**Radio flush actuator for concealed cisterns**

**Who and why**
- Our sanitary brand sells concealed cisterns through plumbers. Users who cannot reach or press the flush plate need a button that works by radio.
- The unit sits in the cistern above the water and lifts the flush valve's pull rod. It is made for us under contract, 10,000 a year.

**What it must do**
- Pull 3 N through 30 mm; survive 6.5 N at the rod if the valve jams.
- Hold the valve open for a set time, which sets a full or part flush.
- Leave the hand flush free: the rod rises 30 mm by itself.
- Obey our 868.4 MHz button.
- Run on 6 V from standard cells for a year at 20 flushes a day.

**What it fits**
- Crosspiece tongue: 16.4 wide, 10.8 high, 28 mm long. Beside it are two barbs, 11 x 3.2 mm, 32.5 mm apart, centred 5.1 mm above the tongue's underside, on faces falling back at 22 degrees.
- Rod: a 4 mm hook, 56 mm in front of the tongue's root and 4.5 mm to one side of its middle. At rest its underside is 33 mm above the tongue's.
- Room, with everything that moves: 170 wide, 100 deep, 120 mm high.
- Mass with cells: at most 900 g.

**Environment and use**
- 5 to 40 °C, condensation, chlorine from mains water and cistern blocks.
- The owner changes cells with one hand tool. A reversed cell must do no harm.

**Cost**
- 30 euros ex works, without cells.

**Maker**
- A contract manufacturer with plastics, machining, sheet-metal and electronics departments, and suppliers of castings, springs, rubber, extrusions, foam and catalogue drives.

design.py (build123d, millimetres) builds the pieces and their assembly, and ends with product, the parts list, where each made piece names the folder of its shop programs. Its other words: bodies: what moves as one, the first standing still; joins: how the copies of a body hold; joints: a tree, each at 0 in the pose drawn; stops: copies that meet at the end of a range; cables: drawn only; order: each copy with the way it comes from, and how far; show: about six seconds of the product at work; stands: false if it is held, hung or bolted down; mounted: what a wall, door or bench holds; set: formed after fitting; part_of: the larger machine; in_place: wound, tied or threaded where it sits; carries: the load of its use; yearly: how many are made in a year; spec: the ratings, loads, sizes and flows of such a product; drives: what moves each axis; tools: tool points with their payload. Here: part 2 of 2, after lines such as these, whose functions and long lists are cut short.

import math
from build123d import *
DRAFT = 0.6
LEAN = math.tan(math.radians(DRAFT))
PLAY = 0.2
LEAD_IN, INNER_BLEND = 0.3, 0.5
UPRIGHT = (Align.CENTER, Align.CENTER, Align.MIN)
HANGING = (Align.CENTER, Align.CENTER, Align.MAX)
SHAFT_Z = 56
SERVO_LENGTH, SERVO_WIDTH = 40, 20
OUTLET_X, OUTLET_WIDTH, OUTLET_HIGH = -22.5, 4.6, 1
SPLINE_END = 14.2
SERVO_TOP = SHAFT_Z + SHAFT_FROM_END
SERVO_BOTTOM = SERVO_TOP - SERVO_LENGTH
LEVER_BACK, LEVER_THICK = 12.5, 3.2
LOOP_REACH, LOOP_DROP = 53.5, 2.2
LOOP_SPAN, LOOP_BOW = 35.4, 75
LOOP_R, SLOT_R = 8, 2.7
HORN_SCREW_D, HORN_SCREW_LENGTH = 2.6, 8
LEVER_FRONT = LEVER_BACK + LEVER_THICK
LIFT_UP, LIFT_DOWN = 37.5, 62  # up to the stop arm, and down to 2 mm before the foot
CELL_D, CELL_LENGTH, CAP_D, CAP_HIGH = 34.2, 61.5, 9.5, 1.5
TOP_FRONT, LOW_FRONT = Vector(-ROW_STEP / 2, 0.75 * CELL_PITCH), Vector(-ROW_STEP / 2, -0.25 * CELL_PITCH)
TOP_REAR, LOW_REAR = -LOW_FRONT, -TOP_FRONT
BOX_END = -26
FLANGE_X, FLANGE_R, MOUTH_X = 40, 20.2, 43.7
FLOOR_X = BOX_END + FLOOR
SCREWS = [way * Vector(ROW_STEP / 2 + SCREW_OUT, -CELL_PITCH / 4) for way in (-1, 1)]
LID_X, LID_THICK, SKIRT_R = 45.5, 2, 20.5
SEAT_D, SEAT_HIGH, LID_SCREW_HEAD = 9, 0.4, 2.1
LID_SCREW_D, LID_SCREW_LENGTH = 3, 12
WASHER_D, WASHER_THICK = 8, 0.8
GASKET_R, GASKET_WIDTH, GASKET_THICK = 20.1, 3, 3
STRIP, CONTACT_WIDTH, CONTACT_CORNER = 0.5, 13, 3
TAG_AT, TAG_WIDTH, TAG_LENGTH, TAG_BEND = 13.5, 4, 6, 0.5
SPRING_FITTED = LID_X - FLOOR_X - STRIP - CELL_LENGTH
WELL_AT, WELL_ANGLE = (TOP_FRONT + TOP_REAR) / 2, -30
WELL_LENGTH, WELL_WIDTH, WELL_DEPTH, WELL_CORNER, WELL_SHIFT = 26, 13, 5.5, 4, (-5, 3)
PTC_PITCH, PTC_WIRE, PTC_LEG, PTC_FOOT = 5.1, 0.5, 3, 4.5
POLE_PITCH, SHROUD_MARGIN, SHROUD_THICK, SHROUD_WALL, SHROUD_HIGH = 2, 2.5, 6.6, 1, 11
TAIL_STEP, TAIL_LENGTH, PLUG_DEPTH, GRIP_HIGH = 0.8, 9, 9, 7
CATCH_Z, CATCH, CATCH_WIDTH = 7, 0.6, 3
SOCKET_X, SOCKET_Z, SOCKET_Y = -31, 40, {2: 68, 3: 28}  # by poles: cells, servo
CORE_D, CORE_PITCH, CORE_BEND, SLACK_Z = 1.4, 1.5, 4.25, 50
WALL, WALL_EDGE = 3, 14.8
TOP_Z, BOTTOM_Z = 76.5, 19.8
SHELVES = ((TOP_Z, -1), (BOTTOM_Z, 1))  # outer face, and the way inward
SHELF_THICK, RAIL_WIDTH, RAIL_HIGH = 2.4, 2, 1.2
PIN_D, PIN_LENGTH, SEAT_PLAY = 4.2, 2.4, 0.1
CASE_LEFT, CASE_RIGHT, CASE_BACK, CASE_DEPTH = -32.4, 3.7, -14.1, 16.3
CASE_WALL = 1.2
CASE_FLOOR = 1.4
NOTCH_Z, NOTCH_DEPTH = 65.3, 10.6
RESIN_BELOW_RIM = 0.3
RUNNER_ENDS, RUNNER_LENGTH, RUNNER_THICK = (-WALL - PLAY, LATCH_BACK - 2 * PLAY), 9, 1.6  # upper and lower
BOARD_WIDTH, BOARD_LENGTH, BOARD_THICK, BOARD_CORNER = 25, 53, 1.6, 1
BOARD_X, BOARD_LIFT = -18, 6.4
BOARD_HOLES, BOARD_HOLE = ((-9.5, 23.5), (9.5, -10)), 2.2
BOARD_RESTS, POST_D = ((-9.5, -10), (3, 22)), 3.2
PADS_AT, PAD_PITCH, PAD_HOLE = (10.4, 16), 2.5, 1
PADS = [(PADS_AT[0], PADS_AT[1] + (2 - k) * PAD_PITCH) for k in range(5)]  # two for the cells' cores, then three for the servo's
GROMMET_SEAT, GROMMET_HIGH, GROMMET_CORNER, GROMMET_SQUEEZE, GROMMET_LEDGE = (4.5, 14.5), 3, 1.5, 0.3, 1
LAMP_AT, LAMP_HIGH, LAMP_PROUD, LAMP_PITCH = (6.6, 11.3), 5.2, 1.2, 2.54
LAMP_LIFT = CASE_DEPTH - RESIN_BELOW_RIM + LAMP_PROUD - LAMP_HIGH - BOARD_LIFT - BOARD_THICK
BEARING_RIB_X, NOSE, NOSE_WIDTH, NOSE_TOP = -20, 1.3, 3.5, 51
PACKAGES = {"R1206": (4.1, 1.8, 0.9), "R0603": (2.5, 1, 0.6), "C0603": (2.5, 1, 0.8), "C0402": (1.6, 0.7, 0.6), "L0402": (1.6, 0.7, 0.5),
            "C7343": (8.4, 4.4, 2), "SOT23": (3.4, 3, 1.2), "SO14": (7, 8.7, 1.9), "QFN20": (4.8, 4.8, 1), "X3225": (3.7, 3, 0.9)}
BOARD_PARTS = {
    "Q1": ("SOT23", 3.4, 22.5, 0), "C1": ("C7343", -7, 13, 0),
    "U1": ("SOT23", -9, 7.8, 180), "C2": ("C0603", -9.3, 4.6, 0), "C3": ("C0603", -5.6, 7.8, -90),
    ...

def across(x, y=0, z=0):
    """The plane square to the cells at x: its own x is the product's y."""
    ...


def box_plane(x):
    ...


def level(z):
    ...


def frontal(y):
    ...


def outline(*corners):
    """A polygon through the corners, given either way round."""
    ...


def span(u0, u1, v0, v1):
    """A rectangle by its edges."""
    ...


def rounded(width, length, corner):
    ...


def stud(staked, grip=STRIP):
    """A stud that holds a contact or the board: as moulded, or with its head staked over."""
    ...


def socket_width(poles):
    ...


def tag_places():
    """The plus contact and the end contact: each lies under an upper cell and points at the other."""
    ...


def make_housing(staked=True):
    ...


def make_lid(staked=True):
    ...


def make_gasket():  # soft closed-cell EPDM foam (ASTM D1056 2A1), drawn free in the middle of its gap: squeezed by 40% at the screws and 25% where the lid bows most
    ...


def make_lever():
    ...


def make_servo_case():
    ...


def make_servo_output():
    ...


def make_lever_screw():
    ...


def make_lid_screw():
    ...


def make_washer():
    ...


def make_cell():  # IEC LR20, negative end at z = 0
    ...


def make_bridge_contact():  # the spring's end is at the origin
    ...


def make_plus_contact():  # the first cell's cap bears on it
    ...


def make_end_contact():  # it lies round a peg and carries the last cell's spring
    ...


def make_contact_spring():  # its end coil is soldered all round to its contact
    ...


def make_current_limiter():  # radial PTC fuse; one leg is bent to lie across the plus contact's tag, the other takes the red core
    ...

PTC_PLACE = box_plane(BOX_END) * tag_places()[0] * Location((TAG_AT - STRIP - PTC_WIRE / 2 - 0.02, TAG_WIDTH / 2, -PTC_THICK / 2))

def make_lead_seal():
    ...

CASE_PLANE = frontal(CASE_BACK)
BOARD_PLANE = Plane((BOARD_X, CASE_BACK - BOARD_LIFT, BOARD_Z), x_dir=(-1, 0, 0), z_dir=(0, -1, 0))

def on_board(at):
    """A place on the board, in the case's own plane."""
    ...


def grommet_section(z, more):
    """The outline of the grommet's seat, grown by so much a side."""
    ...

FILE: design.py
def case_room(top, staked=True):
    """The inside of the receiver's case up to that height."""
    board_stud = stud(staked, BOARD_THICK)
    with BuildPart() as room:
        insets = [(z, CASE_WALL + (CASE_DEPTH - z) * LEAN) for z in (CASE_FLOOR, top)]
        loft([level(z) * span(CASE_LEFT + d, CASE_RIGHT - d, BOTTOM_Z + d, TOP_Z - d) for z, d in insets])
        insets = [(z, CASE_WALL + (NOTCH_DEPTH - z) * LEAN) for z in (0, NOTCH_DEPTH + CASE_WALL)]
        loft([level(z) * span(-WALL - d, CASE_RIGHT + 1, NOTCH_Z - d, TOP_Z + 1) for z, d in insets], mode=Mode.SUBTRACT)
        fillet(room.faces().sort_by(Axis.Z)[0].edges(), INNER_BLEND)
        # A collar for the grommet ends short of the board, so that the resin flows round each core
        (x, y), (width, length) = on_board(PADS_AT), GROMMET_SEAT
        rows = [(z, CASE_WALL - (z - CASE_FLOOR) * LEAN) for z in (CASE_FLOOR, CASE_FLOOR + GROMMET_HIGH)]
        loft([level(z) * span(CASE_LEFT, x + width / 2 + d, y - length / 2 - d, y + length / 2 + d) for z, d in rows], mode=Mode.SUBTRACT)
        # Four posts carry the board, and two studs are staked over it before the resin is poured
        with Locations(level(CASE_FLOOR)), Locations(*map(on_board, BOARD_HOLES + BOARD_RESTS)):
            Cone(POST_D / 2 + 0.1, POST_D / 2, BOARD_LIFT - CASE_FLOOR, align=UPRIGHT, mode=Mode.SUBTRACT)
        with Locations(level(BOARD_LIFT)), Locations(*map(on_board, BOARD_HOLES)):
            add(board_stud, mode=Mode.SUBTRACT)
    return room.part


def make_receiver_case(staked=True):
    with BuildPart() as case:
        extrude(level(CASE_DEPTH) * span(CASE_LEFT, CASE_RIGHT, BOTTOM_Z, TOP_Z), -CASE_DEPTH, taper=DRAFT)
        insets = [(z, (NOTCH_DEPTH - z) * LEAN) for z in (0, NOTCH_DEPTH)]
        loft([level(z) * span(-WALL - d, CASE_RIGHT + 1, NOTCH_Z - d, TOP_Z + 1) for z, d in insets], mode=Mode.SUBTRACT)
        add(case_room(CASE_DEPTH, staked), mode=Mode.SUBTRACT)
        # The case's only opening: the grommet's seat, with a lead-in and a ledge
        seat, mouth, place = CASE_FLOOR, CASE_FLOOR + GROMMET_HIGH, Location(on_board(PADS_AT))
        loft([place * grommet_section(z, more) for z, more in ((seat, 0), (mouth - LEAD_IN, GROMMET_HIGH * LEAN), (mouth, LEAD_IN))], ruled=True, mode=Mode.SUBTRACT)
        extrude(place * grommet_section(0, -GROMMET_LEDGE), CASE_FLOOR, mode=Mode.SUBTRACT)
        # Two runners that hook behind the rails, a nose for the latch, and a rib that steadies the servo's tail
        stem, lip, groove = SHELF_THICK + RAIL_HIGH + PLAY, SHELF_THICK + PLAY, RAIL_WIDTH + 2 * PLAY
        for (edge, way), end in zip(SHELVES, RUNNER_ENDS):
            corners = ((stem, 0), (stem + RUNNER_THICK, 0), (stem + RUNNER_THICK - 0.1, groove + RUNNER_THICK), (lip, groove + RUNNER_THICK), (lip, groove), (stem, groove))
            extrude(Plane.YZ.offset(end) * outline(*[(edge + way * u, -v) for u, v in corners]), -RUNNER_LENGTH)
        crest = PLAY + NOSE
        extrude(frontal(NOSE_TOP) * outline((PLAY, 0), (PLAY, -crest), (PLAY + 0.6, -crest), (CASE_RIGHT - 0.3, 0)), NOSE_WIDTH)
        extrude(span(BEARING_RIB_X - 0.6, BEARING_RIB_X + 0.6, SERVO_BOTTOM + 4, SERVO_TOP - 4), CASE_BACK + SERVO_WIDTH / 2 + SEAT_PLAY, taper=DRAFT)
    return case.part


def make_grommet():  # drawn free: its seat squeezes the rubber beside the cores by 16%, which shuts it on them and holds the liquid resin
    with BuildPart() as grommet:
        rows = ((0, -LEAD_IN), (2 * LEAD_IN, GROMMET_SQUEEZE), (GROMMET_HIGH, GROMMET_SQUEEZE))
        loft([grommet_section(z, more) for z, more in rows], ruled=True)
        with GridLocations(0, PAD_PITCH, 1, len(PADS)):
            Hole(CORE_D / 2)
    return grommet.part


def board_pins():
    """Holes for the five cores and the lamp's leads: (x, y, diameter)."""
    return [(*at, PAD_HOLE) for at in PADS] + [(LAMP_AT[0], LAMP_AT[1] + way * LAMP_PITCH / 2, 0.9) for way in (-1, 1)]


def make_receiver_board():
    with BuildPart() as board:
        with BuildSketch():
            RectangleRounded(BOARD_WIDTH, BOARD_LENGTH, BOARD_CORNER)
            for x, y, d in board_pins() + [(*at, BOARD_HOLE) for at in BOARD_HOLES]:
                with Locations((x, y)):
                    Circle(d / 2, mode=Mode.SUBTRACT)
        extrude(amount=BOARD_THICK)
    return board.part


def pins(poles):
    return [((poles - 1) / 2 - k) * POLE_PITCH for k in range(poles)]


def shroud_section(poles, less=0):
    return rounded(socket_width(poles) - 2 * less, SHROUD_THICK - 2 * less, 1.5 - less)


def nose_section(poles, play):
    """The hollow of a socket or, with play, the nose of its plug; a cut corner keys them."""
    half, depth = socket_width(poles) / 2 - SHROUD_WALL - play, SHROUD_THICK / 2 - SHROUD_WALL - play
    return outline((-half, -depth), (half, -depth), (half, depth - 1), (half - 1, depth), (-half, depth))


def socket(poles):  # JST JWPF tab housing with the catch for the plug's latch; its tabs and wire seals are inside it
    face = SHROUD_THICK / 2
    with BuildPart() as housing:
        extrude(shroud_section(poles), SHROUD_HIGH)
        Box(socket_width(poles) - 2 * TAIL_STEP, SHROUD_THICK - 2 * TAIL_STEP, TAIL_LENGTH, align=HANGING)
        extrude(level(SHROUD_HIGH) * nose_section(poles, 0), -PLUG_DEPTH - PLAY, mode=Mode.SUBTRACT)
        extrude(Plane.YZ * outline((face, CATCH_Z), (face + CATCH, CATCH_Z), (face + CATCH, CATCH_Z + 0.5), (face, CATCH_Z + 2)), CATCH_WIDTH / 2, both=True)
    return housing.part


def plug(poles):  # JST JWPF receptacle housing with its sealing ring and latch; its contacts and wire seals are inside it
    face, top = SHROUD_THICK / 2, SHROUD_HIGH + GRIP_HIGH
    arm, barb = face + CATCH + SEAT_PLAY, CATCH_Z - SEAT_PLAY
    latch = ((face, top), (arm + 1, top), (arm + 1, barb - 2), (arm, barb - 2), (face + SEAT_PLAY, barb - 0.5), (face + SEAT_PLAY, barb), (arm, barb), (arm, top - 2), (face, top - 2))
    with BuildPart() as housing:
        extrude(level(SHROUD_HIGH) * shroud_section(poles), GRIP_HIGH)
        extrude(level(SHROUD_HIGH) * nose_section(poles, SEAT_PLAY), -PLUG_DEPTH)
        extrude(level(SHROUD_HIGH - 1) * nose_section(poles, 0), -1.5)
        extrude(Plane.YZ * outline(*latch), CATCH_WIDTH / 2, both=True)
    return housing.part


def socket_plane(poles):
    return Plane((SOCKET_X, SOCKET_Y[poles], SOCKET_Z), x_dir=(0, 1, 0), z_dir=(0, 0, 1))


def make_battery_socket():
    return socket(2)


def make_servo_socket():
    return socket(3)


def make_battery_plug():
    return plug(2)


def make_servo_plug():
    return plug(3)


def make_lamp():  # it stands on its leads, with its dome out of the resin
    with BuildPart() as lamp:
        Cylinder(1.5, LAMP_HIGH, align=UPRIGHT)
        fillet(lamp.edges().sort_by(Axis.Z)[-1], 1.4)
        Cylinder(1.9, 1, align=UPRIGHT)
        with GridLocations(0, LAMP_PITCH, 1, 2):
            Box(0.5, 0.5, LAMP_LIFT + BOARD_THICK + 1, align=HANGING)
    return lamp.part


def board_place(at, lift=0):
    return BOARD_PLANE * Location((*at, BOARD_THICK + lift))


def make_potting():
    inserts = [BOARD_PLANE * make_receiver_board(), board_place(LAMP_AT, LAMP_LIFT) * make_lamp()]
    with BuildPart() as resin:
        add(CASE_PLANE * case_room(CASE_DEPTH - RESIN_BELOW_RIM))
        for insert in inserts:
            add(insert, mode=Mode.SUBTRACT)
        # The resin flows round the board's parts; each leaves a plain pocket here
        add([board_place((x, y)) * Box(*PACKAGES[package], rotation=(0, 0, turn), align=UPRIGHT, mode=Mode.PRIVATE) for package, x, y, turn in BOARD_PARTS.values()], mode=Mode.SUBTRACT)
        with Locations(*map(board_place, PADS)):
            Cylinder(CORE_D / 2, BOARD_THICK + BOARD_LIFT, align=HANGING, mode=Mode.SUBTRACT)
    return max(resin.solids(), key=lambda solid: solid.volume)


def lid_side(cell, x, turn=0):
    """Facing from the lid into the box."""
    return box_plane(x) * Location(cell, turn) * Rotation(180, 0, 0)


if __name__ == "__main__":
    shaft = across(0, 0, SHAFT_Z).location
    cell, spring, bridge = make_cell(), make_contact_spring(), make_bridge_contact()
    washer, lid_screw = make_washer(), make_lid_screw()
    seat = LID_X + LID_THICK + SEAT_HIGH
    assembly = Compound(children=[
        Location() * make_housing(),  # Housing-1
        box_plane(LID_X).location * make_lid(),  # Lid-1
        box_plane((LID_X + MOUTH_X - GASKET_THICK) / 2).location * make_gasket(),  # Gasket-1
        *[box_plane(seat) * Location(at) * washer for at in SCREWS],  # Washer
        *[box_plane(seat + WASHER_THICK) * Location(at) * lid_screw for at in SCREWS],  # Lid screw
        box_plane(FLOOR_X) * Location(LOW_FRONT, WELL_ANGLE) * bridge,  # Bridge contact-1
        lid_side(TOP_FRONT, LID_X + STRIP, -90) * bridge,  # Bridge contact-2
        lid_side(LOW_REAR, LID_X + STRIP, 90) * bridge,  # Bridge contact-3
        box_plane(FLOOR_X) * tag_places()[0] * make_plus_contact(),  # Plus contact-1
        box_plane(FLOOR_X) * tag_places()[1] * make_end_contact(),  # End contact-1
        *[box_plane(FLOOR_X + STRIP) * Location(at) * spring for at in (LOW_FRONT, TOP_REAR)],  # Contact spring
        *[lid_side(at, LID_X) * spring for at in (TOP_FRONT, LOW_REAR)],  # Contact spring
        *[box_plane(LID_X - CELL_LENGTH) * Location(at) * cell for at in (LOW_FRONT, TOP_REAR)],  # Cell
        *[lid_side(at, LID_X - SPRING_FITTED) * cell for at in (TOP_FRONT, LOW_REAR)],  # Cell
        PTC_PLACE * make_current_limiter(),  # Current limiter-1
        Location() * make_lead_seal(),  # Lead seal-1
        shaft * make_servo_case(),  # Servo case-1
        shaft * make_servo_output(),  # Servo output-1
        shaft * make_lever(),  # Lever-1
        across(LEVER_FRONT, 0, SHAFT_Z).location * make_lever_screw(),  # Lever screw-1
        CASE_PLANE.location * make_receiver_case(),  # Receiver case-1
        BOARD_PLANE.location * make_receiver_board(),  # Receiver board-1
        CASE_PLANE * Location((*on_board(PADS_AT), CASE_FLOOR)) * make_grommet(),  # Grommet-1
        socket_plane(2).location * make_battery_socket(),  # Battery socket-1
        socket_plane(3).location * make_servo_socket(),  # Servo socket-1
        socket_plane(2).location * make_battery_plug(),  # Battery plug-1
        socket_plane(3).location * make_servo_plug(),  # Servo plug-1
        board_place(LAMP_AT, LAMP_LIFT) * make_lamp(),  # Lamp-1
        Location() * make_potting(),  # Potting-1
    ])


def pole(poles, k, z):
    """A place on the axis of one pole of a plug and its socket."""
    return Vector(SOCKET_X, SOCKET_Y[poles] + pins(poles)[k], SOCKET_Z + z)


def core(finish, *points):
    return {"d": CORE_D, "finish": finish, "through": [["housing", list(at), list(way)] for at, way in points]}


def battery_core(k, finish):
    """From the PTC's free leg or the end contact's tag, out of the sealed well and down into the plug."""
    ends = (PTC_PLACE * Location((-1, PTC_PITCH, -PTC_WIRE / 2)), box_plane(FLOOR_X) * tag_places()[1] * Location((TAG_AT - STRIP / 2, 0, -TAG_LENGTH)))
    start, end, rim, bend = ends[k].position, pole(2, k, SHROUD_HIGH + GRIP_HIGH), BOX_END - WELL_DEPTH, CORE_BEND + 1
    return core(finish, (start, (-1, 0, 0)), ((rim, start.Y, start.Z), (-1, 0, 0)), ((rim - bend, start.Y + bend, start.Z), (0, 1, 0)), (end, (0, 0, -1)))


def servo_core(k, finish):
    """From the servo's outlet in a slack loop behind its case, and down into the plug."""
    y, start, end = (1 - k) * CORE_PITCH, SERVO_TOP + OUTLET_HIGH, pole(3, k, SHROUD_HIGH + GRIP_HIGH)
    sag = CORE_BEND + (k + 1) * CORE_PITCH
    up = y + 2 * sag
    arch = (end.Y - up) / 2
    return core(finish, ((OUTLET_X, y, start), (0, 0, 1)), ((OUTLET_X - CORE_BEND, y, start + CORE_BEND), (-1, 0, 0)), ((SOCKET_X, y, start), (0, 0, -1)),
                ((SOCKET_X, y, SLACK_Z), (0, 0, -1)), ((SOCKET_X, y + sag, SLACK_Z - sag), (0, 1, 0)), ((SOCKET_X, up, SLACK_Z), (0, 0, 1)),
                ((SOCKET_X, up, end.Z), (0, 0, 1)), ((SOCKET_X, up + arch, end.Z + arch), (0, 1, 0)), (end, (0, 0, -1)))


def receiver_core(poles, k, finish):
    """From its pad through resin and grommet, in a drip loop behind the servo, and up into its socket."""
    pad = k if poles == 2 else k + 2
    start, end = board_place(PADS[pad], -BOARD_THICK).position, pole(poles, k, -TAIL_LENGTH)
    bend = CORE_BEND + (len(PADS) - 1 - pad) * CORE_PITCH
    return core(finish, (start, (0, 1, 0)), ((start.X, CASE_BACK + 1, start.Z), (0, 1, 0)), ((end.X, WALL_EDGE, end.Z - bend), (0, 1, 0)),
                ((end.X, end.Y - bend, end.Z - bend), (0, 1, 0)), (end, (0, 0, 1)))


BATTERY_CORES, SERVO_CORES = ("red plastic", "black plastic"), ("black plastic", "red plastic", "yellow plastic")
BLUE = "#0b55a5 plastic"
# The cistern's rod hangs in the lower end of the slot; a flush by hand raises it freely.
ROD_AT = [LEVER_BACK + LEVER_THICK / 2, -LOOP_REACH, SHAFT_Z - LOOP_DROP - LOOP_SPAN / 2 - SLOT_R]
SPRUNG_CONTACTS = [(f"Contact spring-{k}", contact) for k, contact in enumerate(("Bridge contact-1", "End contact-1", "Bridge contact-2", "Bridge contact-3"), 1)]
product = {
    "name": "Radio flush actuator for a concealed cistern",
    "yearly": 10000,
    "pieces": {
        "Housing": {"folder": "housing", "material": "ABS", "finish": BLUE, "set": True},
        "Lid": {"folder": "lid", "material": "ABS", "finish": BLUE, "set": True},
        "Gasket": {"folder": "gasket", "material": "foam", "finish": "black rubber"},
        "Lever": {"folder": "lever", "material": "ABS", "finish": "white plastic"},
        "Receiver case": {"folder": "receiver_case", "material": "ABS", "finish": BLUE, "set": True},
        "Grommet": {"folder": "grommet", "material": "TPU", "finish": "black rubber"},
        "Receiver board": {"folder": "receiver_board", "material": "FR4", "finish": "green plastic"},
        "Bridge contact": {"folder": "bridge_contact", "material": "steel DC01", "finish": "nickel"},
        "Plus contact": {"folder": "plus_contact", "material": "steel DC01", "finish": "nickel"},
        "End contact": {"folder": "end_contact", "material": "steel DC01", "finish": "nickel"},
        "Contact spring": {"folder": "contact_spring", "material": "spring steel", "finish": "nickel"},
        "Servo case": {"bought": "hobby servo Hitec HS-322HD, 6 V 0.8 A stalled, 0.36 N m", "finish": "#1c1d22 plastic", "material": "PA6-GF30", "grams": 41.5},
        "Servo output": {"bought": "hobby servo Hitec HS-322HD, 6 V 0.8 A stalled, 0.36 N m", "finish": "#1c1d22 plastic", "material": "PA6-GF30", "grams": 1.5,
                         "threads": [{"male": False, "d": HORN_SCREW_D, "pitch": 0.9, "from": [0, 0, SPLINE_END], "to": [0, 0, SPLINE_END - HORN_SCREW_LENGTH]}]},
        "Lever screw": {"bought": "servo horn screw 2.6 x 8, cross recess, stainless A2, blackened", "finish": "blackened steel", "material": "stainless steel 304", "grams": 0.5,
                        "threads": [{"male": True, "d": HORN_SCREW_D, "pitch": 0.9, "from": [0, 0, 0], "to": [0, 0, -HORN_SCREW_LENGTH]}]},
        "Lid screw": {"bought": "pan head screw for plastics 3 x 12, six-lobe, stainless A2", "finish": "stainless steel", "material": "stainless steel 304", "grams": 0.9,
                      "threads": [{"male": True, "d": LID_SCREW_D, "pitch": -1.3, "from": [0, 0, 0], "to": [0, 0, -LID_SCREW_LENGTH]}]},
        "Washer": {"bought": "washer 3.2 x 8 x 0.8, NF E25-514, stainless A2", "finish": "stainless steel", "material": "stainless steel 304", "grams": 0.3},
        "Cell": {"bought": "alkaline cell LR20 (D), 1.5 V", "finish": "nickel", "grams": 140},
        "Current limiter": {"bought": "resettable fuse (PTC), radial, Bourns MF-R110, holds 1.1 A, trips at 2.2 A", "finish": "yellow plastic", "grams": 0.4},
        "Battery socket": {"bought": "sealed socket JST 02T-JWPF-VSLE-S with crimped tabs, 2 poles, 3 A, IPX7", "finish": "white plastic", "material": "PBT-GF30", "grams": 0.8},
        "Servo socket": {"bought": "sealed socket JST 03T-JWPF-VSLE-S with crimped tabs, 3 poles, 3 A, IPX7", "finish": "white plastic", "material": "PBT-GF30", "grams": 1},
        "Battery plug": {"bought": "sealed plug JST 02R-JWPF-VSLE-S with crimped contacts, 2 poles, 3 A, IPX7", "finish": "white plastic", "material": "PBT-GF30", "grams": 0.6},
        "Servo plug": {"bought": "sealed plug JST 03R-JWPF-VSLE-S with crimped contacts, 3 poles, 3 A, IPX7", "finish": "white plastic", "material": "PBT-GF30", "grams": 0.8},
        "Lamp": {"bought": "light-emitting diode 3 mm, red, 2 V 2 mA", "finish": "red plastic", "grams": 0.1},
        "Potting": {"bought": "polyurethane potting resin, black", "finish": "#08080a plastic", "grams": 33},
        "Lead seal": {"bought": "polyurethane sealant, black paste", "finish": "#08080a plastic", "grams": 2},
    },
    "bodies": {"housing": ["Housing-1"], "lever": ["Lever-1", "Servo output-1", "Lever screw-1"]},
    "joins": [
        ["Servo case-1", "Housing-1", "snap"],
        ["Lid-1", "Housing-1", "snap"],
        ["Gasket-1", "Lid-1", "glue"],  # by its self-adhesive back; its squeeze is drawn half into lid and half into box
        ["Receiver case-1", "Housing-1", "snap"],
        *[["Housing-1", copy, "stake"] for copy in ("Bridge contact-1", "Plus contact-1", "End contact-1")],
        *[["Lid-1", copy, "stake"] for copy in ("Bridge contact-2", "Bridge contact-3")],
        ["Receiver case-1", "Receiver board-1", "stake"],
        *[[spring, contact, "solder"] for spring, contact in SPRUNG_CONTACTS],
        ["Current limiter-1", "Plus contact-1", "solder"],
        ["Lamp-1", "Receiver board-1", "solder"],
        ["Grommet-1", "Receiver case-1", "press"],
        *[["Lead seal-1", copy, "glue"] for copy in ("Housing-1", "Plus contact-1", "End contact-1")],
        *[["Potting-1", copy, "glue"] for copy in ("Receiver case-1", "Receiver board-1")],
        *[[copy, "Housing-1", "snap"] for copy in ("Battery socket-1", "Servo socket-1")],
        ["Battery plug-1", "Battery socket-1", "snap"],
        ["Servo plug-1", "Servo socket-1", "snap"],
    ],
    "joints": [{"name": "lift", "type": "hinge", "on": "housing", "moves": "lever", "at": [LEVER_BACK, 0, SHAFT_Z], "axis": [-1, 0, 0], "range": [-LIFT_DOWN, LIFT_UP]}],
    "stops": [{"joint": "lift", "at": LIFT_UP, "between": ["Lever-1", "Housing-1"]}],
    "drives": [{"joint": "lift", "by": ["Servo case-1", "Servo output-1"], "rated": 0.18, "peak": 0.36, "speed": 400, "brake": False}],
    "tools": [{"on": "Lever-1", "at": ROD_AT, "payload_kg": 0.3}],
    # Rails: 6 V from four LR20 in series, fused at 1.1 A by the PTC on the plus contact's tag, ahead of every lead and plug; it resets by itself.
    # 3.3 V, 20 mA from the board's regulator for controller and radio. Cells: by the two-core lead and its sealed plug.
    # Servo: through the board's high-side switch, with its pulse from the controller, by the three-core lead and its sealed plug. All cores are 0.34 mm2.
    # Springs 0.17, PTC 0.08, transistors 0.09, shunt 0.03, leads and plugs 0.07 and cells 0.6 ohm leave it 5.6 V at the payload, and 0.7 A and 0.32 N m stalled.
    # Its potentiometer and amplifier are inside its case. There is no brake, fan or stop button.
    "cables": [*[battery_core(k, finish) for k, finish in enumerate(BATTERY_CORES)], *[receiver_core(2, k, finish) for k, finish in enumerate(BATTERY_CORES)],
               *[servo_core(k, finish) for k, finish in enumerate(SERVO_CORES)], *[receiver_core(3, k, finish) for k, finish in enumerate(SERVO_CORES)]],
    "order": [
        # Each spring is soldered to its contact on a mandrel, before either meets plastic.
        *[{"group": f"sprung contact {k}", "steps": [{"put": [contact]}, {"put": [spring], "from": [1 if k < 3 else -1, 0, 0], "travel": 15}]}
          for k, (spring, contact) in enumerate(SPRUNG_CONTACTS, 1)],
        {"put": ["Housing-1"]},
        *[{"put": [copy], "from": [1, 0, 0], "travel": 85} for copy in ("@sprung contact 1", "@sprung contact 2", "Plus contact-1")],
        {"put": ["Current limiter-1"], "from": [-1, 0, 0], "travel": 15},
        {"put": ["Lead seal-1"], "in_place": "poured"},  # squeezed in as a paste, once the lead is soldered to PTC and tag
        {"put": ["Servo case-1", "Servo output-1"], "from": [1, 0, 0], "travel": 80},  # its plug and lead go through the window first
        {"put": ["Lever-1"], "from": [1, 0, 0], "travel": 45},
        {"put": ["Lever screw-1"], "from": [1, 0, 0], "travel": 45},
        {"group": "board", "steps": [
            {"put": ["Receiver board-1"]},
            {"put": ["Lamp-1"], "from": [0, -1, 0], "travel": 15}]},
        {"group": "receiver", "steps": [
            {"put": ["Receiver case-1"]},
            {"put": ["Grommet-1"], "from": [0, -1, 0], "travel": 25},  # with the five cores, which are soldered to the board and get their sockets after the pour
            {"put": ["@board"], "from": [0, -1, 0], "travel": 25},
            {"put": ["Potting-1"], "in_place": "poured"}]},
        {"put": ["@receiver"], "from": [-1, 0, 0], "travel": 45},
        {"put": ["Battery socket-1", "Servo socket-1"], "from": [-1, 0, 0], "travel": 20},
        {"put": ["Battery plug-1", "Servo plug-1"], "path": [[0, 0, PLUG_DEPTH + 1], [-20, 0, 0]]},
        {"put": ["Cell-1", "Cell-2", "Cell-3", "Cell-4"], "from": [1, 0, 0], "travel": 80},  # it is sold empty, and the fitter puts them in
        {"group": "lid", "steps": [
            {"put": ["Lid-1"]},
            *[{"put": [copy], "from": [-1, 0, 0], "travel": 25} for copy in ("@sprung contact 3", "@sprung contact 4", "Gasket-1")]]},
        {"put": ["@lid"], "from": [1, 0, 0], "travel": 35},
        {"put": ["Washer-1", "Washer-2"], "from": [1, 0, 0], "travel": 10},
        {"put": ["Lid screw-1", "Lid screw-2"], "from": [1, 0, 0], "travel": 20},
    ],
    "show": [{"move": {"lift": -20}, "seconds": 0.8}, {"move": {"lift": 35}, "seconds": 0.7}, {"move": {"lift": 35}, "seconds": 1.5}, {"move": {"lift": -20}, "seconds": 0.8},
             {"move": {"lift": 35}, "seconds": 0.7}, {"move": {"lift": 35}, "seconds": 0.5}, {"move": {"lift": 0}, "seconds": 1}],
    "carries": [{"on": ["Lever-1"], "newtons": 3}],
    "stands": False,
    "mounted": ["Housing-1"],  # by its foot alone, whose channel and windows take the crosspiece's tongue and barbs
    "part_of": "concealed cistern",
    "spec": {"grams": 810, "size": [None, 154, None], "volts": 6,
             "loads": [{"on": "Lever-1", "newtons": 6.5, "way": [0, 0, -1], "at": ROD_AT}, {"joint": "lift", "newton_metres": 0.36}]},
}
